Hand-over note after the visit to the provincial education authority

The authority runs line-following contests for its vocational schools and buys the robots by yearly tender. It wants 200 a year of one plain robot that follows a taped line. Pupils aged 14 to 18 will program it, take it apart and add to it.

**Track**
- 19 mm black tape on white boards, indoors, with daylight from the windows.
- Bends down to 300 mm radius. Board joints can step by 1 mm.
- At least 1 m/s on the straight.
- A white barrier, 100 mm high, may drop across the track. The robot must stop clear of it from 300 mm away.

**Size and running time**
- Must fit a start box 280 mm long, 220 mm wide and 70 mm high.
- No more than 350 g, ready to run.
- Half an hour of running on a charge.

**What it must work with**
- The schools' chargers: two-cell lithium, 7.4 V, with a mini T-plug and a three-way JST XH balance plug. Charging is done in the robot. A teacher must be able to change a worn pack with a screwdriver.
- The Arduino Nano used in lessons, which must plug in and out.
- The contest's start module, on a four-way 2.54 mm plug.

**Use in class**
- At least ten on/off settings that can be changed at the track without a computer.
- Boards and wiring must be visible from above and below.
- Pupils must be able to screw on parts of their own with M3 and M2 screws.
- It gets handled: 10 N on the power switch, 20 N from a hand on top, and a 40 N head-on knock at the nose, about 30 mm above the floor.

**Our side**
We are a small teaching-aids workshop. We have no injection tooling, and one person assembles each robot with hand tools.

# The design

**1. What the track asks of the drive**

The main loads are small: 3.2 N of weight, a 20 N hand and a 40 N knock. Speed, sight of the line and grip settle the layout.

I use two driven wheels at the rear, steered by their speed difference, and ball casters at the nose. A steered front axle would need a servo and a linkage at the place where the line sensors must sit.

**2. How far ahead to look**

The detectors sit 203 mm ahead of the axle. At 1.2 m/s that gives 0.17 s of warning; at 100 mm it would be half that.

The bend limits the other end. With the detectors on a 300 mm radius, the axle's middle runs at √(300² − 203²) = 221 mm. The tyres are 176 mm apart, so they run at radii of 133 and 309 mm, and both still roll forwards.

**3. Holding the detectors' height**

Eight reflective detectors at 9.5 mm pitch span 67 mm. At least one always lies over the 19 mm tape, and nearly always two.

They see best at 3 mm. Two casters, 107 mm apart, flank the array almost in line with it, so the gap hardly changes as the robot pitches. One central caster would have to stand ahead of the array or behind it. Spacers of 2 mm put the detector faces 3.7 mm above the floor.

A black shroud with a thin skirt keeps daylight out. The skirt clears the floor by 1.8 mm in front and 1.4 mm at its rear edge, because the robot leans back 1.2° on its casters.

**4. Motor and gearing**

The motor is a flat-sided 050 type: 10,000 rpm free and 5.5 mN m at stall on 6 V. Three 28:12 stages give 12.7:1.
- Speed: 10,000 / 12.7 = 787 rpm; × π × 30 mm / 60 = 1.2 m/s.
- Stall torque at the wheel: 5.5 × 12.7 × 0.73 = 51 mN m.
- Torque the floor can take: I estimate three quarters of the weight on the tyres, so 1.2 N × 15.5 mm = 19 mN m at a friction of 1.

A fourth stage would give 0.53 m/s, which is too slow. The tyres slip at about 0.4 A, well inside the driver's 1.2 A a channel. A motor held still on a full pack would draw 1.5 A, which the driver takes only as a peak, so the program must hold the pulses to a mean of 6 V, or 1.05 A.

**5. A wheel wrapped round its gearbox**

The hub is hollow, and the gearbox reaches 8.5 mm into it. The tyre's middle then lies 1 mm beyond the end of the output bush. A plain hub outside the gearbox would move each wheel out by 11 mm and fill the whole 220 mm width.

Hubs are turned from aluminium 6061-T6. An M4 set screw bears on the shaft's flat. The tyre is silicone, moulded 1.5 mm under its seat and stretched between two flanges. It hides the set screw, so it has to be rolled off first.

**6. One clear plate as the frame**

The frame is 3 mm clear acrylic. It shows the wiring from below, and one laser set-up cuts every hole, including spare M3 and M2 holes. Aluminium of the same thickness would hide the wiring and add about 100 g, which breaks the 350 g limit.

Motors lie with a flat on the plate's wings, under two cable ties each. A 30 mm neck joins the deck to the crossbar. A 130 mm wide plate along the neck's 63 mm would add 63 × 100 × 3 mm of acrylic, 22 g, ahead of the axle.

Acrylic cracks under small screw heads. M3 standoff screws therefore get washers on both faces: 250 N over 29 mm² is 8.5 MPa. Caster nuts get a cap that spreads their load.

**7. Seeing the barrier**

An M18 infrared switch with a 30 to 800 mm range stands on a bent acrylic bracket beside the notch for the array's plugs. The plate has the same bracket holes on the right.

**8. Battery under the boards**

The carrier board stands on 15 mm standoffs, 15.5 mm above the plate. A two-cell 450 mAh pack lies below it in a printed PETG cover 12.6 mm high. That leaves 1.5 mm to the solder tails.

The T-plug's leads lie in loops, so it draws out in front for charging. The balance plug lies on the open deck. Two screws from below release the cover, and it slides out forwards with the pack.

**9. Boards and wiring**

- The carrier has sockets for the Nano, a TB6612FNG driver and the start module, and DIP switches of eight and six ways.
- A 3 A fuse and two transistors guard the supply against a short or a reversed pack. The power switch turns one of the transistors on.
- A low-dropout regulator gives 5 V.
- A ten-way ribbon carries 5 V, ground and eight signals to the array, and is tied down at the neck. No wire is left to switch the emitters, so they stay on.

**Making, at 200 a year**

- Plate, bracket and caster caps: laser-cut acrylic; the bracket is then bent hot on a line.
- Hubs: turned, then drilled, tapped and reamed.
- Tyres: pressed in a simple two-part mould.
- Shroud and cover: printed in PETG on their top faces, without supports.
- Boards: FR4, etched and soldered.
- Bought: gearmotors, casters, infrared switch, modules, pack, connectors, ties and fasteners.

**Assembly**

1. Screw standoffs and casters to the plate.
2. Clamp the array and shroud under the notch.
3. Lock each hub on its shaft, then stretch on the tyre.
4. Lay the motors on the wings and pull the ties tight.
5. Lay in the pack and screw on its cover.
6. Fit the carrier, clamp the leads, and plug in the Nano and driver.
7. Screw on the bracket before the infrared switch, which covers its screws.
8. Plug in and tie the ribbon. Join the T-plug last.

**Check against the brief**

- Start box: met, 253 × 198 mm and about 58 mm high over the sensor cable.
- Mass: not yet shown. An estimate of 330 g leaves 20 g to spare, so a finished robot must be weighed. Made parts come to 159 g, bought parts to 141 g, fasteners to 16 g, and leads and small board parts to about 14 g.
- 1 m/s: met on paper. Free speed is 1.2 m/s at 6 V, and 1 m/s holds up to 51 × (1 − 1 / 1.24) = 10 mN m a wheel, or 1.3 N of drag in all.
- Bends of 300 mm: met by geometry; the steering program is to be tested.
- 1 mm joints: met at nominal sizes only. Going up, the skirt's front edge has 1.8 mm. Going down, the casters drop while the rear edge is still over the higher board, which leaves 1.4 − 1 × 191 / 199 = 0.4 to 0.5 mm. The tolerances of casters, spacers and skirt must be added up against that, and the skirt shortened if they exceed it.
- Daylight: to be tested.
- Barrier: to be tested. At half the available grip, about 3.7 m/s², it stops in 1.24² / (2 × 3.7) = 0.21 m.
- Half an hour: to be tested. The pack allows 0.45 / 0.5 = 0.9 A. Electronics take about 0.15 A, which leaves 0.37 A a motor, close to the slipping current.
- Chargers, Nano and start module: met, by a two-cell pack with mini T-plug and three-way XH plug, two 15-way sockets and a four-way 2.54 mm socket.
- Pack change with a screwdriver: met, two screws.
- Ten settings: met, 14.
- Visible boards and wiring: missed in part. The battery cover hides a 64 × 34 mm strip of the carrier from below, and the carrier hides the leads under it from above. I must ask the authority to accept this; if it doesn't, both pack and leads must move out from under the carrier before release. The model still has both under it.
- Pupils' own parts: met, with 17 spare holes for M3 and 22 for M2.
- Our workshop: met. No made part needs injection tooling, and one person can do every assembly step by hand.
- 10 N on the switch: met, at half the load that follows and only 16 mm ahead of the axle, so the neck hardly feels it. 20 N on top: met at the motor ties, open at the neck. With the hand on a rear corner of the carrier, the nearer wheel takes about 15 N, weight included. The outer motor tie then holds 15 × 41.5 / 14 = 44 N, against about 80 N for a 2.5 mm tie. With the hand on the front edge, the casters take 9.3 N of it and the neck sees 9.3 × 87.5 / (25.2 × 3² / 6) = 22 MPa, without the notch effect of its holes. It needs a 20 N load test, and more width if it crazes.
- 40 N knock: to be tested. The neck at its rearmost tie holes sees 40 × 19 / (23.6 × 3² / 6) = 21 MPa, plus about 4 MPa because the sensor is off-centre. The bracket sees 23 MPa. Acrylic breaks near 70 MPa, but cut edges and holes lower that, so it needs a knock test.

**Trade-offs and open points**

- Only 4.3 mm of acrylic lies between the front standoff holes and the deck's edge.
- The bracket's screws have no washers, so their heads press on the acrylic at 250 / 15.5 = 16 MPa. The array's M2 nuts also sit bare on the plate, at 125 / 9.3 = 13 MPa. This stays open: washers must go under these heads and nuts, and the bracket's lock nuts, before release. The model has none there yet.
- Four points touch the floor, so an uneven board can unload one of them. Grip must still be tried over a 1 mm joint crossed at a slant.
- There are no encoders; only the line closes the loop.
- The power switch is the only stop.
- With both motors starting on a low pack, I estimate 5.8 V on the rail, and the regulator needs 5.7 V. The 5 V supply must be measured at such a start before release.

design.py (build123d, millimetres) builds the pieces and their assembly, and ends with product, the parts list, where each made piece names the folder of its shop programs. Its other words: bodies: what moves as one, the first standing still; joins: how the copies of a body hold; joints: a tree, each at 0 in the pose drawn; couples: gears, screws, belts and cables; rolls: how it runs on the floor; cables: drawn only; order: each copy with the way it comes from, and how far; show: about six seconds of the product at work; slack: loose by nature, but captive; along: threaded on before the wire is fixed; in_place: wound, tied or threaded where it sits; yearly: how many are made in a year; spec: the ratings, loads, sizes and flows of such a product; drives: what moves each axis. Part 1 of 2:

FILE: design.py
"""Line following robot: a clear plate, two gearmotors, a carrier board, a line array and an obstacle sensor."""
from math import acos, asin, atan2, cos, degrees, hypot, pi, radians, sin, sqrt, tan

from build123d import *


# Places are given with the plate level: x forward from the wheel axis, y to the left, z up from under the tyres.
SIDES = (1, -1)  # left, right
ON = (Align.CENTER, Align.CENTER, Align.MIN)
UNDER = (Align.CENTER, Align.CENTER, Align.MAX)
M2_CLEAR, M3_CLEAR = 2.4, 3.4
WASHER_D, WASHER_BORE, WASHER_T = 7, 3.2, 0.5  # ISO 7089 M3: it spreads a screw's 250 N over the acrylic at 8.5 MPa
GRID = 2.54  # pin pitch of headers, modules and DIP switches

# Wheel
TYRE_D, TYRE_W, TYRE_EDGE = 30, 19, 1
TYRE_STRETCH = 1.5  # 30 Shore A, moulded this much under the hub's seat: it holds 170 mN m, three times the stall torque
TYRE_LEAD_IN = TYRE_EDGE  # at both ends of the bore, to ride over a flange
AXLE_Z = TYRE_D / 2
HUB_Y = 77.5  # inner face
FLANGE_D, FLANGE_T, HUB_CHAMFER = 27, 1, 0.3
HUB_W = TYRE_W + 2 * FLANGE_T
SEAT_D = 22
HOLLOW_D = 17.5
HOLLOW_DEPTH = 11
BORE_D = 3  # H7, for the gearmotor's 3 mm D-shaft
FACE_HOLES, FACE_HOLE_D, FACE_HOLE_CIRCLE, FACE_HOLE_START = 6, 3.5, 15.5, 30
FACE_HOLE_DEPTH, DRILL_POINT = 2.5, 118
SHAFT_FLAT, SHAFT_FLAT_L = 1, 10  # the D-shaft's flat, from the axis
SET_D, SET_PITCH, SET_L, SET_Z = 4, 0.7, 8, 16  # M4 set screw under the tyre, in the middle of the bore
SET_RUN_OUT = 1.5 * SET_PITCH
SET_TAP_END = SHAFT_FLAT - SET_RUN_OUT
SET_DRILL_END = SET_TAP_END - SET_RUN_OUT  # a flat drill stops short of the bore's far wall, which backs the shaft all along

# Gearmotor: an 050 motor on a 16 mm spur gearbox; its z runs outward from the face between the two
MOTOR_Y = 71
CAN_D, CAN_FLATS, CAN_L, CAN_WALL = 15.5, 12, 24.5, 0.5
VENT_D, VENT_Z = 1.6, -3.5
CAP_L, CAP_WALL, CAP_SPIGOT, CAP_BOSS_D, CAP_BOSS_L = 2.5, 1, 1.5, 5.5, 1.2
TAG_X, TAG_W, TAG_T, TAG_L = 5, 1.6, 0.3, 2.5
TAG_Z = -CAN_L - CAP_L - TAG_L
MAGNET_BORE, MAGNET_W, MAGNET_L = 10.6, 8.6, 14
STACK_D, STACK_L, STACK_Z, STACK_HUB_D = 10, 11, -12, 3
POLES, POLE_W, SHOE_T, SLOT_W = 3, 1.4, 0.7, 1.4
COIL_W, COIL_L, COIL_FROM, COIL_TO = 4, 14, 1.6, 3.7
COMMUTATOR_D, COMMUTATOR_L, COMMUTATOR_Z = 3, 3.5, -24
BRUSH_W, BRUSH_Z = 1.2, -23
SPINDLE_D, SPINDLE_NOSE_D, ROTOR_BUSH_D, ROTOR_BUSH_L = 1.5, 1.2, 4, 1.7
RUN_PLAY, END_PLAY = 0.04, 0.1
BOX_D = 16
BOX_L, BOX_BORE, BACK_T, FRONT_T = 15, 15.2, 1.5, 2.5
POST_D, POST_CIRCLE, POST_ANGLES = 2.4, 11, (-45, 225)
FIXING_D, FIXING_HEAD_D, FIXING_L, FIXING_SPAN = 1.6, 3, 2.6, 9  # two countersunk screws hold the gearbox on the can
THRUST_D = 2.4
MOUNT_D, MOUNT_SPAN = 2, 11  # two M2 holes in the gearbox's face, unused
MODULE, PINION_TEETH, GEAR_TEETH, SHIFT, BACKLASH = 0.2, 12, 28, 0.25, 0.03  # three like stages
STAGE = GEAR_TEETH / PINION_TEETH
RATIO = STAGE**3
PIN_D, PIN_DEPTH, PIN_ANGLES, GEAR_HUB_D = 1, 1.2, (60, 120), 1.7
PIN_R = MODULE * (PINION_TEETH + GEAR_TEETH) / 2
MESH_Z = ((2, 4), (4.6, 7), (7.6, 10.6))  # faces of the three large gears
PINION_OVER = 0.2  # a pinion reaches this far past its mate's face
OUT_BUSH_D, OUT_BUSH_END, CLIP_D, CLIP_T = 5, 16, 4.6, 0.4
SHAFT_D, SHAFT_END = 2.97, 28

# Chassis plate: corners of its left half as x, y and radius
PLATE_T = 3
PLATE_TOP = AXLE_Z - CAN_FLATS / 2
PLATE_Z = PLATE_TOP - PLATE_T
WING_Y, NECK_Y, WAIST_Y, TAIL_X, DECK_X, BAR_X, NOSE_X = 65, 15, 56, -38, 94, 178, 208.5
PLATE_HALF = [
    (TAIL_X, 22, 3), (-40, 26, 2), (TAIL_X, 31, 2), (-41.5, 38, 5), (TAIL_X, 47, 5), (-34, 51, 4), (-34, WING_Y, 3),
    (38, WING_Y, 2), (48, WAIST_Y, 2), (82.5, WAIST_Y, 2), (84.5, 50.5, 2), (91, 50, 3), (DECK_X, 40, 8), (DECK_X, 24, 4), (103, NECK_Y, 8),
    (166, NECK_Y, 4), (BAR_X, 37, 20), (BAR_X, WING_Y, 13), (NOSE_X, WING_Y, 3), (NOSE_X, 41, 3), (213, 35.5, 3), (207.5, 28, 4),
    (194, 19, 1.5), (191.5, 8, 10),
]
SMALL_HOLE_D, TIE_HOLE_D = 2.4, 3.2
SPARE_HOLES = [(28, 35), (50, 30), (28, 24), (71, 35), (79.5, 34), (81, 24), (86, 21), (96.5, 0), (183, 19.5)]
SMALL_HOLES = [(-34, 19), (-30, 44), (2, 34), (37, 42), (58, 41), (63.5, 41), (77, 45.5), (82.5, 45), (86.5, 41), (111.5, 11), (139.5, 11)]
SPARE_SLOTS = [(14, 58.5, 7), (14, 49, 6), (48, 39, 12)]  # x, y and length across the plate
SLOT_D = 3

# Wires and cable ties
WIRE_D, POWER_WIRE_D, WIRE_BEND, POWER_BEND = 1.2, 2, 4.2, 7
TIE_W, TIE_T, TIE_HEAD = 2.5, 1, (4.5, 4.4, 3.4)
TIE_Y, TIE_X = (51.5, 60.5), 8.5
TIE_HEAD_ANGLE = 135
NECK_TIE_X, NECK_TIE_Y = 170, 7.5
NECK_HOLES, NECK_HOLE_PITCH = range(-1, 3), 5.5
MOTOR_LEAD_Z, BAND_X, BAND_L = 20.8, 88, 10  # a black sleeve gathers each motor's leads under the carrier's front edge
SLEEVE_T, SLEEVE_GRIP = 0.4, 0.08  # heat-shrink, also over both plus tags of the T-plug, so that nothing can short the pack ahead of the fuse

# Battery, under the carrier in a printed cover that stops it on every side and keeps the carrier's pin tails off it
BATTERY, BATTERY_EDGE, GUARD = (55, 30, 10), 2, (5, 28, 10)  # two cells, and the protection board at their front end
PACK_L, PACK_X = BATTERY[0] + GUARD[0], 39
BATTERY_X, GUARD_X = PACK_X - GUARD[0] / 2, PACK_X + BATTERY[0] / 2
PAD, PAD_SQUEEZE = (30, 20, 1.5), 0.5  # foam, which holds the cells down and lets them swell
COVER_WALL, COVER_PLAY, COVER_LEAD_IN, COVER_BOSS_D, COVER_NOTCH = 1.6, 0.5, 0.5, 8, (5.5, 9.5)
COVER_ROOM = (PACK_L + 2 * COVER_PLAY, BATTERY[1] + 2 * COVER_PLAY, BATTERY[2] + PAD[2] - PAD_SQUEEZE)
COVER_SCREWS = COVER_ROOM[0] + COVER_BOSS_D
INSERT_D, INSERT_L, INSERT_HOLE_D, INSERT_DEPTH = 4, 6, 4, 7.5  # M3 heat-set inserts, in their holes as melted in
BALANCE, BALANCE_AT, BALANCE_WAYS, BALANCE_PITCH = (9.8, 7.7, 4.1), (GUARD_X, 48, 0), 3, 2.5  # JST XH, as a 2S charger takes it
BALANCE_FLANGE, BALANCE_KEY = (0.8, 1), (0.8, 0.7)

# Mini T-plug: the plus blade stands upright and the minus blade lies flat, so the halves meet one way only
PLUG, PLUG_AT = (7, 11, 6), (90.5, 11.5, -50)  # one half
BLADE, BLADES = (5, 2.6, 0.8), ((-3, 90), (2.5, 0))  # y and roll of plus and minus
PLUG_GROOVES, PLUG_GROOVE_PITCH, PLUG_GROOVE = 3, 1.8, (0.8, 0.3)  # for the fingers
JAW_T, JAW_GRIP = 0.4, 0.03  # the pack's half has the sockets, which spring on the blades

# Carrier board; its parts are placed from its middle as x, y and turn
CARRIER_L, CARRIER_W, CARRIER_R, CARRIER_X, BOARD_T = 85, 77, 5, 50.5, 1.6
POST_X, POST_Y, STANDOFF_AF, STANDOFF_L, STANDOFF_THREAD = 37.5, 34, 5, 15, 3
BOARD_M3, BOARD_M2 = 3.2, 2.2
CARRIER_Z = PLATE_TOP + WASHER_T + STANDOFF_L
CARRIER_TOP = CARRIER_Z + BOARD_T
NANO_AT, DRIVER_AT, BUZZER_AT, SWITCH_AT = (-18.5, 1.5, 0), (18, 0, 90), (-29, -23.5, 90), (-34.5, 21, 0)
DIP_AT = {8: (-11, -21, 0), 6: (9.8, -21, 0)}
PROBE_Y, PROBE_HOLE = -6.4, 0.7  # a test pad beside each way of the DIP switches
START_AT, SERIAL_AT, RIBBON_AT, EYE_HEADER_AT = (25, -34, 0), (7.5, 35.5, 0), (37.5, 0, 90), (28, 24.5, 90)
START_WAYS, SERIAL_WAYS, EYE_CORES = 4, 6, 3
MOTOR_TERMINAL_X, MOTOR_TERMINAL_Y, SIDE_TERMINAL_Y = 34.5, 22.5, 34
TERMINALS = {
    "left motor": (MOTOR_TERMINAL_X, MOTOR_TERMINAL_Y, 90), "right motor": (MOTOR_TERMINAL_X, -MOTOR_TERMINAL_Y, 90),
    "battery": (-23.5, SIDE_TERMINAL_Y, 180), "bumper": (-9, SIDE_TERMINAL_Y, 180), "5 V out": (24, SIDE_TERMINAL_Y, 180),
}
LEAD_D, LEAD_L, PAD_HOLE, FINE_PAD_HOLE, WIDE_PAD_HOLE = 0.6, 3, 1, 0.8, 1.3

# Parts on the boards
SOCKET_H, SOCKET_MOUTH, HEADER_H, PIN_W, PIN_L, SOLDER_D, SOLDER_H = 8.5, 1, 2.5, 0.64, 6, 1.6, 0.6
CONTACT_W = 0.61  # a socket's contact springs close on the pin
SOCKET_CONTACT = (1.3, 1.3, 7.2)
JUMPER_W, JUMPER_L, JUMPER_WINDOW = 2.5, 14, (1.3, 0.4, 2.2)
CRIMP_W, CRIMP_Z, CRIMP_L, CRIMP_GRIP = 1.7, 1, 11, 3
MODULE_Z = SOCKET_H + HEADER_H
NANO_L, NANO_W, NANO_PINS, NANO_ROWS, NANO_HOLE_D, NANO_HOLE_IN = 43.2, 17.8, 15, 6 * GRID, 1.6, 1.3
USB, USB_X, USB_WALL, USB_TONGUE = (9, 7.6, 4), -18.6, 0.4, (5, 1.2)  # mini-B
MCU, MCU_X = (7, 7, 1.2), -5
RESET, RESET_X, RESET_KEY = (3.5, 6, 1.6), 5, (1.4, 2.8, 0.8)
ICSP_X = 19
LAMP, LAMP_X, LAMPS, LAMP_PITCH = (2, 1.2, 0.8), 11.5, 4, 2.2
CHIP_PART, CHIP_PITCH = (1.6, 0.8, 0.6), 1.6  # the modules' small resistors and capacitors, in rows
NANO_CHIPS, DRIVER_CHIPS = ((-12.5, 0, 6), (14.5, 0, 5)), ((-7, 0, 3), (7, 0, 3))  # x, y and count
DRIVER_L, DRIVER_W, DRIVER_PINS, DRIVER_ROWS, BRIDGE = 20.3, 15.2, 8, 5 * GRID, (8.2, 5.6, 1.4)
BUZZER_D, BUZZER_H, BUZZER_PINS, BUZZER_PORT = 12, 9.5, 7.6, 2
DIP_W, DIP_H, DIP_END, DIP_ROWS, DIP_SLOT, SLIDER = 9.8, 5.5, 1, 3 * GRID, (1.6, 4, 1), (1.6, 1.8, 2)
SWITCH_W, SWITCH_BASE_H, SWITCH_COVER_H, SWITCH_PINS = 8.5, 5, 3.5, (2.5, 6)
STEM_COLLAR, STEM = (4.2, 4.2, 3), (2, 3, 3.5)
TERMINAL_PITCH, TERMINAL_L, TERMINAL_H, TERMINAL_BACK, TERMINAL_FRONT = 5, 10.2, 10, 4, 3.8
TERMINAL_SHOULDER, TERMINAL_TOP, TERMINAL_WELL = 6, 2.6, 3.2
CAGE, CAGE_Z, CAGE_MOUTH, CAGE_SCREW_D, CAGE_SCREW_H, CAGE_SLOT = (3.6, 5, 4.4), 0.8, 2.8, 2.9, 3, 0.6
CAGE_LEAD_D = 1
WIRE_Z = CAGE_Z + CAGE[2] / 2

# Line array and its shroud
ARRAY_X, ARRAY_L, ARRAY_W, ARRAY_R = 199.5, 77, 14, 1
ARRAY_SCREW = (-2.9, 35)
CHANNELS, CHANNEL_PITCH, CHANNEL_X = 8, 9.525, 3.5
WAYS = CHANNELS + 2
ARRAY_HEADER_AT = (-1.8, -5, 90)
ARRAY_SLOTS, ARRAY_SLOT_W = ((2, 2 * CHANNEL_PITCH, 4), (-3.2, 2 * CHANNEL_PITCH, 2.4)), 1  # x, y and length of the plated slots
SHROUD_L, SHROUD_W, SHROUD_H, SHROUD_R = 82, 17.6, 4.2, 1.5
SHROUD_RIM_T, SHROUD_RIM, SHROUD_PLAY, SHROUD_EAR_D = 1, 0.7, 0.25, 5.4
SKIRT_T, SKIRT_H = 0.9, 2.4  # a thin skirt under the shroud ends 1.9 below the detectors, and 1.8 over the floor in front
SPACER_D, SPACER_L = 4, 2  # these set the detectors, which see best at 3 mm, 3.7 over the floor
SHROUD_TOP = PLATE_Z - SPACER_L
ARRAY_TOP = SHROUD_TOP - SHROUD_RIM_T
ARRAY_Z = ARRAY_TOP - BOARD_T

# Ball casters
CASTER_X, CASTER_Y, CASTER_SCREWS, CASTER_D, CASTER_EAR_D, CASTER_CAP_T = 199, 53.5, 13.5, 12.2, 5.4, 1.5
CASTER_H, BALL_D, CASTER_FLANGE_T = 10.2, 9.5, 2  # the 3/8 inch caster's sizes
CUP_D, CUP_H, CUP_SLIT, CUP_PLAY, EAR_ROOM_D = 11.4, 7.4, 1, 0.05, 4.2
BALL_Z = PLATE_Z - CASTER_H + BALL_D / 2

# Obstacle sensor and its bracket
EYE_Y, EYE_Z, EYE_D, EYE_PITCH = 40, 26.5, 18, 1  # M18 x 1
EYE_X, EYE_L, EYE_BACK_L, EYE_NOSE_L, EYE_NOSE_D = 164.5, 42.5, 1.5, 3.5, 17
EYE_BORE, EYE_SPIGOT, EYE_BOARD = 15, 2, (30, 15, 1)
WINDOW_D, WINDOW_T, LENS_D, LENS_Y, LENS_H, DIVIDER_W = 14.5, 1.5, 6, 3.8, 0.6, 1.2
RELIEF_D, RELIEF_L, RELIEF_Z, EYE_CABLE_D = (6, 4.8), 9, 4, 3.8
TRIMMER_D, TRIMMER_Z = 3.2, -4
DIODE_D, DIODE_L = 5, 7  # emitter and receiver
NUT_AF, NUT_L, NUT_COLLAR_D, NUT_COLLAR_L = 21, 7, 23.5, 2.5
BRACKET_X, BRACKET_W, BRACKET_HOLE_D, BRACKET_BEND_R, BRACKET_CORNER_R = 189.5, 25, 18.4, 3, 2  # x: the upright's rear face
BRACKET_SCREW_X, BRACKET_SCREWS, BRACKET_HEEL = 183, 14, 5

# The casters stand higher than the tail, so the whole robot leans back about its axle.
LEAN = degrees(asin((BALL_D / 2 - AXLE_Z) / hypot(CASTER_X, BALL_Z - AXLE_Z)) - atan2(BALL_Z - AXLE_Z, CASTER_X))
STANCE = Pos(0, 0, AXLE_Z) * Rot(0, -LEAN, 0) * Pos(0, 0, -AXLE_Z)


def both(points):
    """Points of the left half, with their twins on the right."""
    return sorted({(x, s * y) for x, y in points for s in SIDES})


def polar(r, angle):
    return r * cos(radians(angle)), r * sin(radians(angle))


def row(count, pitch=GRID, rows=(0,)):
    """Pins in rows along x, about their middle."""
    return [((i - (count - 1) / 2) * pitch, y) for y in rows for i in range(count)]


def pair(span):
    return -span / 2, span / 2


def seat(place, z=0):
    return Pos(place[0], place[1], z) * Rot(0, 0, place[2])


def placed(place, points):
    return [tuple((seat(place) * Pos(*p)).position)[:2] for p in points]


POSTS = both([(-POST_X, POST_Y), (POST_X, POST_Y)])
ARRAY_SCREWS = both([ARRAY_SCREW])
CASTER_HOLES = both([(CASTER_X, CASTER_Y + y) for y in pair(CASTER_SCREWS)])
BRACKET_HOLES = [(BRACKET_SCREW_X, EYE_Y + y) for y in pair(BRACKET_SCREWS)]
COVER_HOLES = row(2, COVER_SCREWS)
PROBES = [p for ways, place in DIP_AT.items() for p in placed(place, row(ways, rows=(PROBE_Y,)))]
NANO_LEADS = row(NANO_PINS, rows=pair(NANO_ROWS))
DRIVER_LEADS = row(DRIVER_PINS, rows=pair(DRIVER_ROWS))
ICSP_LEADS = [(ICSP_X + x, y) for y, x in row(3, rows=pair(GRID))]
SWITCH_LEADS = row(3, SWITCH_PINS[0], pair(SWITCH_PINS[1]))
GEAR_PINS = [polar(PIN_R, a) for a in PIN_ANGLES]
GEAR_POSTS = [polar(POST_CIRCLE / 2, a) for a in POST_ANGLES]


# ---- Pieces that the shop makes ----

def make_chassis_plate():
    corners = PLATE_HALF + [(x, -y, r) for x, y, r in reversed(PLATE_HALF)]
    with BuildPart() as plate:
        with BuildSketch() as outline:
            Polygon(*[(x, y) for x, y, _ in reversed(corners)], align=None)
            for x, y, r in corners:
                fillet(outline.vertices().sort_by_distance((x, y, 0))[0], r)
            with Locations(*[(CARRIER_X + x, y) for x, y in POSTS], *both(BRACKET_HOLES), *both(SPARE_HOLES)):
                Circle(M3_CLEAR / 2, mode=Mode.SUBTRACT)
            with Locations(*CASTER_HOLES, *[(ARRAY_X + x, y) for x, y in ARRAY_SCREWS]):
                Circle(M2_CLEAR / 2, mode=Mode.SUBTRACT)
            with Locations(*both(SMALL_HOLES)):
                Circle(SMALL_HOLE_D / 2, mode=Mode.SUBTRACT)
            with Locations(*both([(s * TIE_X, y) for s in SIDES for y in TIE_Y])):
                Circle(TIE_HOLE_D / 2, mode=Mode.SUBTRACT)
            with Locations(*both([(NECK_TIE_X + i * NECK_HOLE_PITCH, NECK_TIE_Y) for i in NECK_HOLES])):
                Circle(TIE_HOLE_D / 2, mode=Mode.SUBTRACT)
            for x, y, length in SPARE_SLOTS:
                with Locations(*both([(x, y)])):
                    SlotOverall(length, SLOT_D, rotation=90, mode=Mode.SUBTRACT)
            with Locations(*[(PACK_X + x, y) for x, y in COVER_HOLES]):  # for the battery's cover
                Circle(M3_CLEAR / 2, mode=Mode.SUBTRACT)
        extrude(amount=PLATE_T)
    return plate.part


def make_sensor_bracket():
    """Origin under the upright's rear face; the foot points back."""
    heel, eye, bend = BRACKET_SCREW_X - BRACKET_HEEL - BRACKET_X, EYE_Z - PLATE_TOP, BRACKET_BEND_R
    with BuildPart() as bracket:
        with BuildSketch(Plane.XZ) as side:
            Polygon((heel, 0), (PLATE_T, 0), (PLATE_T, eye), (0, eye), (0, PLATE_T), (heel, PLATE_T), align=None)
            fillet(side.vertices().sort_by_distance((0, PLATE_T, 0))[0], bend)
            fillet(side.vertices().sort_by_distance((PLATE_T, 0, 0))[0], bend + PLATE_T)
        extrude(amount=BRACKET_W / 2, both=True)
        fillet(bracket.edges().filter_by(Axis.Z).group_by(Axis.X)[0], BRACKET_CORNER_R)
        with BuildSketch(Plane.YZ.shift_origin((0, 0, eye))):
            Circle(BRACKET_W / 2)
            split(bisect_by=Plane.ZX)
        extrude(amount=PLATE_T)
        with BuildSketch(Plane.YZ.shift_origin((0, 0, eye))):
            Circle(BRACKET_HOLE_D / 2)  # passes the M18 barrel
        extrude(amount=PLATE_T, mode=Mode.SUBTRACT)
        with Locations(*[(x - BRACKET_X, y - EYE_Y, PLATE_T) for x, y in BRACKET_HOLES]):
            Hole(M3_CLEAR / 2, PLATE_T)
    return bracket.part


def drilled(d, depth):
    """A blind hole down from z = 0, with the drill's point."""
    with BuildPart(mode=Mode.PRIVATE) as hole:
        with BuildSketch(Plane.XZ):
            Polygon((0, 0), (0, -depth - d / 2 / tan(radians(DRILL_POINT / 2))), (d / 2, -depth), (d / 2, 0), align=None)
        revolve(axis=Axis.Z)
    return hole.part


def make_hub():
    """Axis along z, from the hollow face outward."""
    rim, root, room, bore, c = FLANGE_D / 2, SEAT_D / 2, HOLLOW_D / 2, BORE_D / 2, HUB_CHAMFER
    face_hole = drilled(FACE_HOLE_D, FACE_HOLE_DEPTH)
    with BuildPart() as hub:
        with BuildSketch(Plane.XZ) as section:
            Polygon((room, 0), (rim, 0), (rim, FLANGE_T), (root, FLANGE_T), (root, HUB_W - FLANGE_T), (rim, HUB_W - FLANGE_T), (rim, HUB_W),
                    (bore, HUB_W), (bore, HOLLOW_DEPTH), (room, HOLLOW_DEPTH), align=None)
            for corner in ((room, 0), (rim, 0), (rim, FLANGE_T), (rim, HUB_W - FLANGE_T), (rim, HUB_W), (bore, HUB_W), (bore, HOLLOW_DEPTH)):
                chamfer(section.vertices().sort_by_distance(corner)[0], c)
        revolve(axis=Axis.Z)
        with Locations((0, 0, HUB_W)), PolarLocations(FACE_HOLE_CIRCLE / 2, FACE_HOLES, FACE_HOLE_START):
            add(face_hole, mode=Mode.SUBTRACT)
        with Locations(Plane((root, 0, SET_Z), z_dir=(1, 0, 0))):
            Cylinder((SET_D - SET_PITCH) / 2, root - SET_DRILL_END, align=UNDER, mode=Mode.SUBTRACT)
            Cylinder(SET_D / 2, root - SET_TAP_END, align=UNDER, mode=Mode.SUBTRACT)
    return hub.part


def make_tyre():
    # As moulded; stretched on its hub it grows by about 1 mm across
    bore = (SEAT_D - TYRE_STRETCH) / 2
    with BuildPart() as tyre:
        with BuildSketch(Plane.XZ) as section:
            Polygon((bore, 0), (TYRE_D / 2, 0), (TYRE_D / 2, TYRE_W), (bore, TYRE_W), align=None)
            fillet(section.vertices().group_by(Axis.X)[-1], TYRE_EDGE)
            chamfer(section.vertices().group_by(Axis.X)[0], TYRE_LEAD_IN)
        revolve(axis=Axis.Z)
    return tyre.part


def make_carrier_board():
    pads = {
        PAD_HOLE: placed(NANO_AT, NANO_LEADS) + placed(DRIVER_AT, DRIVER_LEADS) + placed(BUZZER_AT, row(2, BUZZER_PINS)) + placed(START_AT, row(START_WAYS))
        + placed(SERIAL_AT, row(SERIAL_WAYS)) + placed(RIBBON_AT, row(WAYS)) + placed(EYE_HEADER_AT, row(EYE_CORES)) + placed(SWITCH_AT, SWITCH_LEADS),
        FINE_PAD_HOLE: [p for ways, place in DIP_AT.items() for p in placed(place, row(ways, rows=pair(DIP_ROWS)))],
        WIDE_PAD_HOLE: [p for place in TERMINALS.values() for p in placed(place, row(2, TERMINAL_PITCH))],
        PROBE_HOLE: PROBES,
        BOARD_M3: POSTS,
    }
    with BuildPart() as board:
        with BuildSketch():
            RectangleRounded(CARRIER_L, CARRIER_W, CARRIER_R)
            for d, points in pads.items():
                with Locations(*points):
                    Circle(d / 2, mode=Mode.SUBTRACT)
        extrude(amount=BOARD_T)
    return board.part


def make_array_board():
    with BuildPart() as board:
        with BuildSketch():
            RectangleRounded(ARRAY_W, ARRAY_L, ARRAY_R)
            with Locations(*ARRAY_SCREWS):
                Circle(BOARD_M2 / 2, mode=Mode.SUBTRACT)
            with Locations(*placed(ARRAY_HEADER_AT, row(WAYS))):
                Circle(PAD_HOLE / 2, mode=Mode.SUBTRACT)
            for x, y, length in ARRAY_SLOTS:
                with Locations((x, y)):
                    SlotOverall(length, ARRAY_SLOT_W, mode=Mode.SUBTRACT)
        extrude(amount=BOARD_T)
    return board.part


def make_array_shroud():
    """A black frame that keeps daylight off the detectors; origin in its top face."""
    width, length = ARRAY_W + 2 * SHROUD_PLAY, ARRAY_L + 2 * SHROUD_PLAY
    with BuildPart() as shroud:
        with BuildSketch():
            RectangleRounded(SHROUD_W, SHROUD_L, SHROUD_R)
            RectangleRounded(width, length, ARRAY_R, mode=Mode.SUBTRACT)
        extrude(amount=-SHROUD_H)
        with BuildSketch(Plane.XY.offset(-SHROUD_H)):
            RectangleRounded(width + 2 * SKIRT_T, length + 2 * SKIRT_T, ARRAY_R + SKIRT_T)
            RectangleRounded(width, length, ARRAY_R, mode=Mode.SUBTRACT)
        extrude(amount=-SKIRT_H)
        with BuildSketch():
            RectangleRounded(SHROUD_W, SHROUD_L, SHROUD_R)
            RectangleRounded(ARRAY_W - 2 * SHROUD_RIM, ARRAY_L - 2 * SHROUD_RIM, ARRAY_R, mode=Mode.SUBTRACT)
            for x, y in ARRAY_SCREWS:  # ears that the screws clamp between board and spacers
                with Locations((x, y)):
                    Circle(SHROUD_EAR_D / 2)
                with Locations((x, y + (SHROUD_EAR_D / 2 if y > 0 else -SHROUD_EAR_D / 2))):
                    Rectangle(SHROUD_EAR_D, SHROUD_EAR_D)
            with Locations(*ARRAY_SCREWS):
                Circle(M2_CLEAR / 2, mode=Mode.SUBTRACT)
        extrude(amount=-SHROUD_RIM_T)
    return shroud.part


def make_battery_cover():
    """Open below; origin on the plate, under the middle of the pack."""
    length, width, height = COVER_ROOM
    with BuildPart() as cover:
        with BuildSketch():
            RectangleRounded(length + 2 * COVER_WALL, width + 2 * COVER_WALL, COVER_WALL)
            with Locations(*COVER_HOLES):
                Circle(COVER_BOSS_D / 2)
            Rectangle(COVER_SCREWS, COVER_BOSS_D)
        extrude(amount=height + COVER_WALL)
        Box(length, width, height, align=ON, mode=Mode.SUBTRACT)
        chamfer(cover.faces().sort_by(Axis.Z)[0].inner_wires()[0].edges(), COVER_LEAD_IN)
        with Locations(*COVER_HOLES):
            Cylinder(INSERT_HOLE_D / 2, INSERT_DEPTH, align=ON, mode=Mode.SUBTRACT)
        with Locations((GUARD_X - PACK_X, width / 2)):  # the pack's five leads leave to the left
            Box(COVER_NOTCH[0], 2 * COVER_WALL, COVER_NOTCH[1], align=ON, mode=Mode.SUBTRACT)
    return cover.part


def caster_outline():
    with BuildSketch(mode=Mode.PRIVATE) as outline:
        Circle(CASTER_D / 2)
        SlotCenterToCenter(CASTER_SCREWS, CASTER_EAR_D, rotation=90)
        fillet([v for v in outline.vertices() if abs(hypot(v.X, v.Y) - CASTER_D / 2) < 0.01 and abs(v.Y) > 1], CASTER_EAR_D / 4)
        with Locations(*[(0, y) for y in pair(CASTER_SCREWS)]):
            Circle(M2_CLEAR / 2, mode=Mode.SUBTRACT)
    return outline.sketch


def make_caster_cap():
    """Spreads the load of the caster's nuts over the acrylic."""
    with BuildPart() as cap:
        extrude(caster_outline(), CASTER_CAP_T)
    return cap.part


# ---- Gearmotor (bought) ----

def can_outline(inset=0):
    with BuildSketch(mode=Mode.PRIVATE) as outline:
        Circle(CAN_D / 2 - inset)
        Rectangle(CAN_D, CAN_FLATS - 2 * inset, mode=Mode.INTERSECT)
    return outline.sketch


def gear_outline(teeth, shift):
    """Involute teeth of 20 degrees, one of them on +x."""
    pitch, pressure = MODULE * teeth / 2, radians(20)
    base, tip, root = pitch * cos(pressure), pitch + MODULE * (1 + shift), pitch - MODULE * (1.25 - shift)
    roll = lambda r: tan(acos(min(base / r, 1))) - acos(min(base / r, 1))
    half = lambda r: degrees((MODULE * (pi / 2 + 2 * shift * tan(pressure)) - BACKLASH) / (2 * pitch) + roll(pitch) - roll(r))
    flank = (root, (root + tip) / 2, tip)
    with BuildSketch(mode=Mode.PRIVATE) as outline:
        with BuildLine():
            for a in (360 * i / teeth for i in range(teeth)):
                ThreePointArc(*[polar(r, a - half(r)) for r in flank])
                Line(polar(tip, a - half(tip)), polar(tip, a + half(tip)))
                ThreePointArc(*[polar(r, a + half(r)) for r in flank])
                Line(polar(root, a + half(root)), polar(root, a + 360 / teeth - half(root)))
        make_face()
    return outline.sketch


def make_motor_can():
    with BuildPart() as can:
        extrude(can_outline(), -CAN_L)
        extrude(Pos(0, 0, -CAN_WALL) * can_outline(CAN_WALL), -CAN_L, mode=Mode.SUBTRACT)
        Hole(ROTOR_BUSH_D / 2, CAN_WALL)
        with Locations(*row(2, FIXING_SPAN)):
            Hole(FIXING_D / 2, CAN_WALL)
        with Locations((0, 0, VENT_Z)):
            Cylinder(VENT_D / 2, 2 * CAN_D, rotation=(0, 90, 0), mode=Mode.SUBTRACT)
    return can.part


def make_magnet():
    with BuildPart() as magnet:
        with BuildSketch():
            Circle(CAN_D / 2 - CAN_WALL)
            Circle(MAGNET_BORE / 2, mode=Mode.SUBTRACT)
            Rectangle(CAN_D, MAGNET_W, align=(Align.MIN, Align.CENTER), mode=Mode.INTERSECT)
        extrude(amount=MAGNET_L / 2, both=True)
    return magnet.part


def make_brush_cap():
    """Origin on the can's open end."""
    with BuildPart() as cap:
        extrude(can_outline(), -CAP_L)
        extrude(can_outline(CAN_WALL), CAP_SPIGOT)
        extrude(Pos(0, 0, CAP_WALL - CAP_L) * can_outline(CAN_WALL + CAP_WALL), CAP_L + CAP_SPIGOT, mode=Mode.SUBTRACT)
        with Locations((0, 0, -CAP_L)):
            Cylinder(CAP_BOSS_D / 2, CAP_BOSS_L, align=UNDER)
        with Locations((0, 0, CAP_WALL - CAP_L)):
            Hole(ROTOR_BUSH_D / 2, ROTOR_BUSH_L)
        with Locations(*row(2, 2 * TAG_X)):
            Box(TAG_T, TAG_W, 2 * CAP_L, mode=Mode.SUBTRACT)
    return cap.part


def make_brush():
    """A solder tag with its leaf, which lies on the commutator."""
    touch = COMMUTATOR_D / 2
    with BuildPart() as brush:
        with Locations((TAG_X, 0, TAG_Z)):
            Box(TAG_T, TAG_W, BRUSH_Z + BRUSH_W - TAG_Z, align=ON)
        with BuildSketch(Plane.XY.offset(BRUSH_Z)):
            Polygon((-1, touch), (TAG_X - TAG_T / 2, touch), (TAG_X - TAG_T / 2, 0), (TAG_X + TAG_T / 2, 0), (TAG_X + TAG_T / 2, touch + TAG_T), (-1, touch + TAG_T), align=None)
        extrude(amount=BRUSH_W)
    return brush.part


def make_ring(outside, bore, length):
    with BuildPart() as ring:
        Cylinder(outside / 2, length, align=ON)
        Hole(bore / 2)
    return ring.part


def make_rotor_shaft():
    tail = -CAN_L - CAP_L + CAP_WALL - ROTOR_BUSH_L + END_PLAY
    with BuildPart() as shaft:
        with Locations((0, 0, tail)):
            Cylinder(SPINDLE_D / 2, MESH_Z[0][0] - PINION_OVER - tail, align=ON)
            Cylinder(SPINDLE_NOSE_D / 2, MESH_Z[0][1] + PINION_OVER - tail, align=ON)
        with Locations((0, 0, STACK_Z + STACK_L / 2)):  # thrust sleeve, up to the front bush
            Cylinder(THRUST_D / 2, -CAN_WALL - END_PLAY - STACK_Z - STACK_L / 2, align=ON)
    return shaft.part


def make_armature():
    with BuildPart() as stack:
        with BuildSketch():
            Circle(STACK_D / 2)
            Circle(STACK_D / 2 - SHOE_T, mode=Mode.SUBTRACT)
            with PolarLocations(STACK_D / 2, POLES, 180):
                Rectangle(4 * SHOE_T, SLOT_W, mode=Mode.SUBTRACT)
            with PolarLocations(0, POLES):
                Rectangle((STACK_D - SHOE_T) / 2, POLE_W, align=(Align.MIN, Align.CENTER))
            Circle(STACK_HUB_D / 2)
            Circle(SPINDLE_D / 2, mode=Mode.SUBTRACT)
        extrude(amount=STACK_L / 2, both=True)
    return stack.part


def make_winding():
    with BuildPart() as coil:
        with BuildSketch(Plane.YZ.offset(COIL_FROM)):
            RectangleRounded(COIL_W, COIL_L, POLE_W)
            Rectangle(POLE_W, STACK_L, mode=Mode.SUBTRACT)
        extrude(amount=COIL_TO - COIL_FROM)
    return coil.part


def make_motor_pinion():
    low, high = MESH_Z[0]
    with BuildPart() as pinion:
        extrude(Pos(0, 0, low - PINION_OVER) * gear_outline(PINION_TEETH, SHIFT), high - low + 2 * PINION_OVER, dir=(0, 0, 1))
        Hole(SPINDLE_NOSE_D / 2, BOX_L)
    return pinion.part


def make_cluster(stage):
    """A large gear with the next stage's pinion, on a hub that runs between the two plates."""
    (low, high), top = MESH_Z[stage], MESH_Z[stage + 1][1] + PINION_OVER
    with BuildPart() as cluster:
        with Locations((0, 0, BACK_T + END_PLAY)):
            Cylinder(GEAR_HUB_D / 2, BOX_L - FRONT_T - BACK_T - 2 * END_PLAY, align=ON)
        extrude(Pos(0, 0, low) * gear_outline(GEAR_TEETH, -SHIFT), high - low, dir=(0, 0, 1))
        extrude(Pos(0, 0, high) * gear_outline(PINION_TEETH, SHIFT), top - high, dir=(0, 0, 1))
        Hole((PIN_D + RUN_PLAY) / 2, BOX_L)
    return cluster.part


def make_output_gear():
    low, high = MESH_Z[2]
    with BuildPart() as gear:
        extrude(Pos(0, 0, low) * gear_outline(GEAR_TEETH, -SHIFT), high - low, dir=(0, 0, 1))
        Hole(SHAFT_D / 2, BOX_L)
    return gear.part


def make_output_shaft():
    with BuildPart() as shaft:
        with Locations((0, 0, MESH_Z[2][0])):
            Cylinder(SHAFT_D / 2, SHAFT_END - MESH_Z[2][0], align=ON)
        chamfer(shaft.edges().sort_by(Axis.Z)[-1], HUB_CHAMFER)
        with Locations((0, 0, OUT_BUSH_END + END_PLAY)):  # retaining ring
            Cylinder(CLIP_D / 2, CLIP_T, align=ON)
        with Locations((SHAFT_FLAT + SHAFT_D / 2, 0, SHAFT_END)):
            Box(SHAFT_D, SHAFT_D, SHAFT_FLAT_L, align=UNDER, mode=Mode.SUBTRACT)
    return shaft.part


def make_gearbox_back():
    with BuildPart() as back:
        Cylinder(BOX_BORE / 2, BACK_T, align=ON)
        Hole(ROTOR_BUSH_D / 2)
        with Locations((0, 0, BACK_T)), Locations(*GEAR_PINS):
            Hole(PIN_D / 2, PIN_DEPTH)
        with Locations((0, 0, BACK_T)), Locations(*row(2, FIXING_SPAN)):
            CounterSinkHole(FIXING_D / 2, FIXING_HEAD_D / 2, BACK_T, 90)
        with Locations(*GEAR_POSTS):
            Cylinder(POST_D / 2, BOX_L - FRONT_T, align=ON)
    return back.part


def make_gearbox_front():
    with BuildPart() as front:
        Cylinder(BOX_BORE / 2, FRONT_T, align=ON)
        Hole(OUT_BUSH_D / 2)
        with Locations(*GEAR_PINS):
            Cylinder(PIN_D / 2, PIN_DEPTH, align=ON, mode=Mode.SUBTRACT)
        with PolarLocations(MOUNT_SPAN / 2, 2, 90):
            Hole(MOUNT_D / 2)
    return front.part


def make_gearbox_screw():
    with BuildPart() as screw:
        Cylinder(FIXING_D / 2, FIXING_L, align=UNDER)
        Cone(FIXING_D / 2, FIXING_HEAD_D / 2, (FIXING_HEAD_D - FIXING_D) / 2, align=UNDER)
        Box(FIXING_D, FIXING_D / 4, FIXING_D / 4, align=UNDER, mode=Mode.SUBTRACT)
    return screw.part


def make_gear_pin():
    with BuildPart() as pin:
        Cylinder(PIN_D / 2, BOX_L - FRONT_T - BACK_T + 2 * PIN_DEPTH, align=ON)
    return pin.part


# ---- Ties, battery, casters and standoffs (bought) ----

def make_motor_tie():
    """Round the can and through the plate; origin on the motor's axis."""
    r, flat, low = CAN_D / 2, CAN_FLATS / 2, PLATE_Z - AXLE_Z
    with BuildPart() as tie:
        with BuildSketch(Plane.XZ) as band:
            for grow, mode in ((TIE_T, Mode.ADD), (0, Mode.SUBTRACT)):
                with BuildSketch(mode=mode):
                    add(can_outline(-grow))
                    Rectangle(2 * (r + grow), grow - low, align=(Align.CENTER, Align.MAX))
            fillet(band.vertices().group_by(Axis.Y)[0], TIE_T)
        extrude(amount=TIE_W / 2, both=True)
        x, z = polar(r + TIE_T / 2, TIE_HEAD_ANGLE)
        with Locations(Pos(x, 0, z) * Rot(0, 90 - TIE_HEAD_ANGLE, 0)):
            head = Box(*TIE_HEAD, align=ON, mode=Mode.PRIVATE)
        add(head.fillet(TIE_T / 2, head.edges()))
    return tie.part


def make_ribbon_tie():
    """Through two holes of the plate and over the ribbon; origin under the plate."""
    span, height = 2 * NECK_TIE_Y - TIE_T, PLATE_T + WIRE_D
    with BuildPart() as tie:
        with BuildSketch(Plane.YZ) as band:
            for grow, mode in ((TIE_T, Mode.ADD), (0, Mode.SUBTRACT)):
                with BuildSketch(mode=mode) as shape:
                    with Locations((0, height / 2)):
                        Rectangle(span + 2 * grow, height + 2 * grow)
                    fillet(shape.vertices().group_by(Axis.Y)[-1], TIE_T + grow)
            fillet(band.vertices().group_by(Axis.Y)[0], TIE_T)
        extrude(amount=TIE_W / 2, both=True)
        with Locations((0, 0, -TIE_T / 2)):
            Box(*TIE_HEAD, align=UNDER)
    return tie.part


def make_lead_band():
    """Shrunk on two wires that lie side by side along x."""
    with BuildPart() as band:
        with BuildSketch(Plane.YZ):
            SlotCenterToCenter(WIRE_D, WIRE_D + 2 * SLEEVE_T)
            SlotCenterToCenter(WIRE_D, WIRE_D, mode=Mode.SUBTRACT)
        extrude(amount=BAND_L / 2, both=True)
    return band.part


def make_wrapped(size):
    """The pack's cells, or its protection board, in their wrap."""
    with BuildPart() as pack:
        Box(*size, align=ON)
        fillet(pack.edges().filter_by(Axis.X), BATTERY_EDGE)
    return pack.part


def make_battery_pad():
    with BuildPart() as pad:
        Box(*PAD, align=UNDER)
    return pad.part


def make_balance_plug():
    """Wires go in from -y; two keys on top let it into the charger one way only."""
    (width, length, height), (flange, flange_l), (key_w, key_h) = BALANCE, BALANCE_FLANGE, BALANCE_KEY
    with BuildPart() as plug:
        Box(width - 2 * flange, length, height, align=ON)
        with Locations((0, (flange_l - length) / 2)):
            Box(width, flange_l, height, align=ON)
        with Locations((0, 0, height)), Locations(*row(2, 2 * BALANCE_PITCH)):
            Box(key_w, length, key_h, align=ON)
        with Locations((0, 0, height / 2)), Locations(*row(BALANCE_WAYS, BALANCE_PITCH)):
            Box(CRIMP_W, length, CRIMP_W, mode=Mode.SUBTRACT)
    return plug.part


def make_balance_contacts():
    with BuildPart() as contacts:
        with Locations((0, 0, BALANCE[2] / 2)), Locations(*row(BALANCE_WAYS, BALANCE_PITCH)):
            Box(CRIMP_W, BALANCE[1] - 2 * CRIMP_Z, CRIMP_W)
            Cylinder(WIRE_D / 2, BALANCE[1], rotation=(90, 0, 0), mode=Mode.SUBTRACT)
    return contacts.part


def make_plug_half(wall=0):
    """Origin under its middle. It has room for the bare blades, or for sockets of that wall round them."""
    (length, width, height), (groove_w, groove_depth) = PLUG, PLUG_GROOVE
    with BuildPart() as half:
        Box(*PLUG, align=ON)
        fillet(half.edges().filter_by(Axis.X), BLADE[2])
        with Locations(*row(PLUG_GROOVES, PLUG_GROOVE_PITCH, pair(width))):
            Box(groove_w, 2 * groove_depth, height, align=ON, mode=Mode.SUBTRACT)
        with Locations(*[Pos(0, y, height / 2) * Rot(roll, 0, 0) for y, roll in BLADES]):
            Box(length, BLADE[1] + 2 * wall, BLADE[2] + 2 * wall, mode=Mode.SUBTRACT)
    return half.part


def make_plug_contact():
    """A blade with its solder tag behind; origin in the face where the halves meet."""
    length, width, thick = BLADE
    with BuildPart() as contact:
        with Locations((-PLUG[0] / 2, 0)):
            Box(PLUG[0] + 2 * length, width, thick)
        fillet(contact.edges().filter_by(Axis.Z), thick)
        chamfer(contact.faces().sort_by(Axis.X)[-1].edges().filter_by(Axis.Y), thick / 4)
    return contact.part


def make_socket_contact():
    """Grips a blade; origin in the face where the halves meet."""
    (length, width, thick), ahead = BLADE, (Align.MIN, Align.CENTER, Align.CENTER)
    with BuildPart() as contact:
        Box(PLUG[0] + length, width, thick, align=ahead)
        fillet(contact.edges().filter_by(Axis.Z).group_by(Axis.X)[-1], thick)
        Box(PLUG[0], width + 2 * JAW_T, thick + 2 * JAW_T, align=ahead)
        Box(length + JAW_T, width, thick - JAW_GRIP, align=ahead, mode=Mode.SUBTRACT)
    return contact.part


def make_tag_sleeve(lead_on_top):
    """Over an upright tag, with the origin at its root; the lead leaves at the tag's end, or from its top."""
    length, width, thick = BLADE
    with BuildPart() as sleeve:
        with BuildSketch(Plane.YZ):
            RectangleRounded(POWER_WIRE_D + 2 * SLEEVE_T, width + 2 * SLEEVE_T, 2 * SLEEVE_T)
        extrude(amount=length + 2 * SLEEVE_T)
        Box(length, thick - SLEEVE_GRIP, width - SLEEVE_GRIP, align=(Align.MIN, Align.CENTER, Align.CENTER), mode=Mode.SUBTRACT)
        with Locations(Plane((length / 2, 0, 0), z_dir=(0, 0, 1)) if lead_on_top else Plane.YZ.offset(length)):
            Cylinder(POWER_WIRE_D / 2, length, align=ON, mode=Mode.SUBTRACT)
    return sleeve.part


def make_caster_housing():
    """Origin in the face that lies under the plate."""
    centre = BALL_D / 2 - CASTER_H
    with BuildPart() as housing:
        Cylinder(CUP_D / 2, CUP_H, align=UNDER)
        chamfer(housing.edges().sort_by(Axis.Z)[0], CUP_SLIT / 2)
        with Locations(*[(0, y) for y in pair(CASTER_SCREWS)]):
            Hole(EAR_ROOM_D / 2, CUP_H)
        with Locations((0, 0, -CASTER_FLANGE_T)):
            Box(CUP_D, CUP_SLIT, CUP_H, align=UNDER, mode=Mode.SUBTRACT)
            Box(EAR_ROOM_D, CUP_D, CUP_H, align=UNDER, mode=Mode.SUBTRACT)
        extrude(caster_outline(), -CASTER_FLANGE_T)
        with Locations((0, 0, centre)):
            Sphere(BALL_D / 2 + CUP_PLAY, mode=Mode.SUBTRACT)
    return housing.part


def make_ball():
    with BuildPart() as ball:
        Sphere(BALL_D / 2)
    return ball.part


def make_standoff():
    with BuildPart() as standoff:
        with BuildSketch():
            RegularPolygon(STANDOFF_AF / 2, 6, major_radius=False)
            Circle(STANDOFF_THREAD / 2, mode=Mode.SUBTRACT)
        extrude(amount=STANDOFF_L)
    return standoff.part


# ---- Obstacle sensor (bought); its z runs forward from the barrel's rear end, its x down ----

def make_sensor_back():
    with BuildPart() as back:
        Cylinder(EYE_D / 2, EYE_BACK_L, align=UNDER)
        chamfer(back.edges().sort_by(Axis.Z)[0], EYE_BACK_L / 3)
        Cylinder(EYE_BORE / 2, EYE_SPIGOT, align=ON)
        with Locations((-RELIEF_Z, 0, -EYE_BACK_L)):
            Cone(RELIEF_D[1] / 2, RELIEF_D[0] / 2, RELIEF_L, align=UNDER)
            Hole(EYE_CABLE_D / 2)
        with Locations((-TRIMMER_Z, 0, -EYE_BACK_L)):  # range trimmer
            Cylinder(TRIMMER_D / 2, EYE_BACK_L, align=ON, mode=Mode.SUBTRACT)
    return back.part


def make_sensor_nose():
    with BuildPart() as nose:
        Cylinder(EYE_NOSE_D / 2, EYE_NOSE_L, align=ON)
        fillet(nose.edges().sort_by(Axis.Z)[-1], WINDOW_T / 3)
        Cylinder(EYE_BORE / 2, EYE_SPIGOT, align=UNDER)
        with Locations(*[(0, y) for y in pair(2 * LENS_Y)]):
            Hole(LENS_D / 2)
        with Locations((0, 0, EYE_NOSE_L)):
            Hole(WINDOW_D / 2, WINDOW_T)
            Box(WINDOW_D, DIVIDER_W, WINDOW_T, align=UNDER)  # keeps the emitter's light off the receiver
    return nose.part


def make_sensor_window():
    """One of its two halves, with its lens."""
    r = (LENS_D**2 / 4 + LENS_H**2) / (2 * LENS_H)
    with BuildPart() as window:
        with Locations((0, LENS_Y, WINDOW_T + LENS_H - r)):
            Sphere(r, rotation=(0, 90, 0))
        split(bisect_by=Plane.XY.offset(WINDOW_T))
        Cylinder(WINDOW_D / 2, WINDOW_T, align=ON)
        split(bisect_by=Plane.ZX.offset(DIVIDER_W / 2))
    return window.part


def make_sensor_board():
    length, width, thick = EYE_BOARD
    with BuildPart() as board:
        Cylinder(width / 2, length, align=ON)
        Box(thick, width, length, align=ON, mode=Mode.INTERSECT)
    return board.part


def make_sensor_diode():
    with BuildPart() as diode:
        Cylinder(DIODE_D / 2, DIODE_L, align=ON)
        fillet(diode.edges().sort_by(Axis.Z)[-1], DIODE_D * 0.45)
    return diode.part


def make_sensor_nut():
    with BuildPart() as nut:
        with BuildSketch():
            RegularPolygon(NUT_AF / 2, 6, major_radius=False, rotation=30)
            Circle(NUT_COLLAR_D / 2, mode=Mode.INTERSECT)
        extrude(amount=NUT_L)
        Cylinder(NUT_COLLAR_D / 2, NUT_COLLAR_L, align=ON)
        Hole(EYE_D / 2)
    return nut.part


# ---- Parts on the boards (bought); each stands on z = 0 ----

def make_socket_strip(ways):
    with BuildPart() as strip:
        Box(ways * GRID, GRID, SOCKET_H, align=ON)
        with Locations(*row(ways)):
            Box(*SOCKET_CONTACT, align=ON, mode=Mode.SUBTRACT)
            Box(SOCKET_MOUTH, SOCKET_MOUTH, SOCKET_H, align=ON, mode=Mode.SUBTRACT)
    return strip.part


def make_socket_contacts(ways):
    with BuildPart() as contacts:
        with Locations(*row(ways)):
            Box(*SOCKET_CONTACT, align=ON)
            Cylinder(LEAD_D / 2, LEAD_L, align=UNDER)
            with Locations((0, 0, SOCKET_H - PIN_L)):
                Box(CONTACT_W, CONTACT_W, PIN_L, align=ON, mode=Mode.SUBTRACT)
    return contacts.part


def make_header_pin():
    """Origin in the top of the header's plastic."""
    with BuildPart() as pin:
        with Locations((0, 0, PIN_L)):
            Box(PIN_W, PIN_W, LEAD_L + HEADER_H + PIN_L, align=UNDER)
    return pin.part


def make_spacer_strip(points):
    """The plastic of a pin header."""
    with BuildPart() as strip:
        with Locations(*points):
            Box(GRID, GRID, HEADER_H, align=ON)
        with Locations(*points):
            Box(PIN_W, PIN_W, HEADER_H, align=ON, mode=Mode.SUBTRACT)
    return strip.part


def make_pins(points):
    """A module's header pins, pointing down from the top of its board, each with its solder cone."""
    with BuildPart() as pins:
        with Locations(*points):
            Box(PIN_W, PIN_W, BOARD_T + HEADER_H + PIN_L, align=UNDER)
            Cone(SOLDER_D / 2, PIN_W / 2, SOLDER_H, align=ON)
    return pins.part


def make_module_board(length, width, leads, holes=()):
    with BuildPart() as board:
        with BuildSketch():
            Rectangle(length, width)
            with Locations(*leads):
                Circle(PAD_HOLE / 2, mode=Mode.SUBTRACT)
            for hole in holes:
                with Locations(hole):
                    Circle(NANO_HOLE_D / 2, mode=Mode.SUBTRACT)
        extrude(amount=BOARD_T)
    return board.part


def make_usb_socket():
    length, width, height = USB
    with BuildPart() as socket:
        Box(length, width, height, align=ON)
        chamfer(socket.edges().filter_by(Axis.X).group_by(Axis.Z)[0], 2 * USB_WALL)
        with BuildSketch(Plane.YZ.shift_origin((0, 0, height / 2)).offset(-length / 2)) as mouth:
            Rectangle(width - 2 * USB_WALL, height - 2 * USB_WALL)
            chamfer(mouth.vertices().group_by(Axis.Y)[0], 2 * USB_WALL)
            Rectangle(*USB_TONGUE, mode=Mode.SUBTRACT)
        extrude(amount=length * 2 / 3, mode=Mode.SUBTRACT)
    return socket.part


def make_chip(size):
    with BuildPart() as chip:
        Box(*size, align=ON)
        chamfer(chip.edges().group_by(Axis.Z)[-1], size[2] / 4)
    return chip.part


def make_lamps():
    with BuildPart() as lamps:
        with GridLocations(0, LAMP_PITCH, 1, LAMPS):
            Box(*LAMP, align=ON)
    return lamps.part


def make_chip_parts(rows):
    with BuildPart() as parts:
        for x, y, count in rows:
            with Locations((x, y)), GridLocations(0, CHIP_PITCH, 1, count):
                Box(*CHIP_PART, align=ON)
    return parts.part


def make_stepped(lower, upper):
    with BuildPart() as part:
        Box(*lower, align=ON)
        fillet(part.edges().filter_by(Axis.Z), lower[0] / 5)
        with Locations((0, 0, lower[2])):
            Box(*upper, align=ON)
    return part.part


def make_jumper_socket():
    with BuildPart() as socket:
        Box(JUMPER_W, JUMPER_W, JUMPER_L, align=ON)
        Box(SOCKET_MOUTH, SOCKET_MOUTH, CRIMP_Z, align=ON, mode=Mode.SUBTRACT)
        with Locations((0, 0, CRIMP_Z)):
            Box(CRIMP_W, CRIMP_W, JUMPER_L, align=ON, mode=Mode.SUBTRACT)
        with Locations((0, (JUMPER_WINDOW[1] - JUMPER_W) / 2, PIN_L)):  # window of the contact's latch
            Box(*JUMPER_WINDOW, mode=Mode.SUBTRACT)
    return socket.part

def make_jumper_contact():
    """Grips the pin below and is crimped on the wire above."""
    with BuildPart() as contact:
        with Locations((0, 0, CRIMP_Z)):
            Box(CRIMP_W, CRIMP_W, CRIMP_L, align=ON)
            Box(CONTACT_W, CONTACT_W, PIN_L, align=ON, mode=Mode.SUBTRACT)
        with Locations((0, 0, CRIMP_Z + CRIMP_L)):
            Hole(WIRE_D / 2, CRIMP_GRIP)
    return contact.part


def make_buzzer():
    with BuildPart() as buzzer:
        Cylinder(BUZZER_D / 2, BUZZER_H, align=ON)
        fillet(buzzer.edges().sort_by(Axis.Z)[-1], BUZZER_PORT / 4)
        with Locations((0, 0, BUZZER_H)):
            Hole(BUZZER_PORT / 2, BUZZER_PORT)
        with Locations(*row(2, BUZZER_PINS)):
            Cylinder(LEAD_D / 2, LEAD_L, align=UNDER)
    return buzzer.part


def make_dip_switch(ways):
    with BuildPart() as switch:
        Box(ways * GRID + 2 * DIP_END, DIP_W, DIP_H, align=ON)
        with Locations((0, 0, DIP_H)), Locations(*row(ways)):
            Box(*DIP_SLOT, align=UNDER, mode=Mode.SUBTRACT)
        with Locations(*row(ways, rows=pair(DIP_ROWS))):
            Cylinder(LEAD_D / 2, LEAD_L, align=UNDER)
    return switch.part


def make_dip_sliders(ways):
    """All set to ON."""
    with BuildPart() as sliders:
        with Locations((0, (DIP_SLOT[1] - SLIDER[1]) / 2, DIP_H - DIP_SLOT[2])), Locations(*row(ways)):
            Box(*SLIDER, align=ON)
    return sliders.part


def make_switch_base():
    with BuildPart() as base:
        Box(SWITCH_W, SWITCH_W, SWITCH_BASE_H, align=ON)
        with Locations(*SWITCH_LEADS):
            Cylinder(LEAD_D / 2, LEAD_L, align=UNDER)
    return base.part


def make_terminal_block():
    """Wires go in from -y."""
    with BuildPart() as block:
        with BuildSketch(Plane.YZ):
            Polygon((-TERMINAL_FRONT, 0), (TERMINAL_BACK, 0), (TERMINAL_BACK, TERMINAL_SHOULDER), (TERMINAL_TOP, TERMINAL_H),
                    (-TERMINAL_TOP, TERMINAL_H), (-TERMINAL_FRONT, TERMINAL_SHOULDER), align=None)
        extrude(amount=TERMINAL_L / 2, both=True)
        with Locations(*row(2, TERMINAL_PITCH)):
            Cylinder(CAGE_LEAD_D / 2, CAGE_Z, align=ON, mode=Mode.SUBTRACT)
            with Locations((0, 0, TERMINAL_H)):
                Hole(TERMINAL_WELL / 2, TERMINAL_H - CAGE_Z)
            with Locations((0, -CAGE[1] / 2, CAGE_Z)):
                Box(CAGE[0], 2 * CAGE[1], CAGE[2], align=ON, mode=Mode.SUBTRACT)
            with Locations((0, TERMINAL_BACK, TERMINAL_SHOULDER + CAGE_SLOT)):  # probe slots
                Box(CAGE_SLOT, TERMINAL_TOP, TERMINAL_TOP, align=ON, mode=Mode.SUBTRACT)
    return block.part


def make_terminal_clamp():
    with BuildPart() as clamp:
        with Locations((0, 0, CAGE_Z)):
            Box(*CAGE, align=ON)
            Cylinder(CAGE_SCREW_D / 2, CAGE[2] + CAGE_SCREW_H, align=ON)
            Cylinder(CAGE_LEAD_D / 2, CAGE_Z + LEAD_L, align=UNDER)
        with Locations((0, 0, WIRE_Z)):
            Box(CAGE_MOUTH, CAGE[1], CAGE_MOUTH, mode=Mode.SUBTRACT)
        with Locations((0, 0, CAGE_Z + CAGE[2] + CAGE_SCREW_H)):
            Box(CAGE_SLOT, CAGE_SCREW_D, CAGE_SLOT, align=UNDER, mode=Mode.SUBTRACT)
    return clamp.part


# ---- Standard screws and nuts ----

PAN_HEAD = {2: (4, 1.6), 3: (5.6, 2.4)}  # ISO 7045: across and high
HEX_NUT = {2: (4, 1.6), 3: (5.5, 2.4)}  # ISO 4032: across flats and high
SLOTTED_HEAD, SLOTTED_SLOT, SLOTTED_L = (5.6, 1.8), (0.8, 0.7), 6  # ISO 1580 M3
LOCK_COLLAR_D, LOCK_NUT_H = 5.2, 4  # ISO 10511 M3


def make_screw(d, length):
    across, high = PAN_HEAD[d]
    with BuildPart() as screw:
        Cylinder(across / 2, high, align=ON)
        fillet(screw.edges().sort_by(Axis.Z)[-1], high / 2)
        Cylinder(d / 2, length, align=UNDER)
        chamfer(screw.edges().sort_by(Axis.Z)[0], d / 8)
        with Locations((0, 0, high)), PolarLocations(0, 2, angular_range=180):
            Box(d, d / 5, high / 2, align=UNDER, mode=Mode.SUBTRACT)
    return screw.part


def make_slotted_screw():
    (across, high), (slot_w, slot_depth) = SLOTTED_HEAD, SLOTTED_SLOT
    with BuildPart() as screw:
        Cylinder(across / 2, high, align=ON)
        fillet(screw.edges().sort_by(Axis.Z)[-1], high / 2)
        Cylinder(STANDOFF_THREAD / 2, SLOTTED_L, align=UNDER)
        chamfer(screw.edges().sort_by(Axis.Z)[0], STANDOFF_THREAD / 8)
        with Locations((0, 0, high)):
            Box(slot_w, across, slot_depth, align=UNDER, mode=Mode.SUBTRACT)
    return screw.part


def make_nut(d):
    across, high = HEX_NUT[d]
    with BuildPart() as nut:
        with BuildSketch():
            RegularPolygon(across / 2, 6, major_radius=False)
            Circle(d / 2, mode=Mode.SUBTRACT)
        extrude(amount=high)
    return nut.part


def make_lock_nut():
    with BuildPart() as nut:
        add(make_nut(3))
        Cylinder(LOCK_COLLAR_D / 2, LOCK_NUT_H, align=ON)
        fillet(nut.edges().sort_by(Axis.Z)[-1], LOCK_NUT_H / 10)
        Hole(3 / 2)
    return nut.part


def make_insert():
    with BuildPart() as insert:
        Cylinder(INSERT_D / 2, INSERT_L, align=UNDER)
        Hole(3 / 2)
    return insert.part


def make_set_screw():
    with BuildPart() as screw:
        Cylinder(SET_D / 2, SET_L, align=UNDER)
        chamfer(screw.edges().sort_by(Axis.Z)[0], SET_PITCH)
        with BuildSketch():
            RegularPolygon(SET_D / 4, 6, major_radius=False)
        extrude(amount=-SET_D / 2, mode=Mode.SUBTRACT)
    return screw.part


# ---- Where the pieces stand ----

def meshed(turn, towards):
    """The turn of a large gear that meshes with a pinion at that turn, seen from the pinion in that direction."""
    return towards + 180 + 180 / GEAR_TEETH - (turn - towards) / STAGE


FIRST_TURN = meshed(0, PIN_ANGLES[0])
SECOND_TURN = meshed(FIRST_TURN, 180)
OUTPUT_TURN = meshed(SECOND_TURN, PIN_ANGLES[1] + 180)
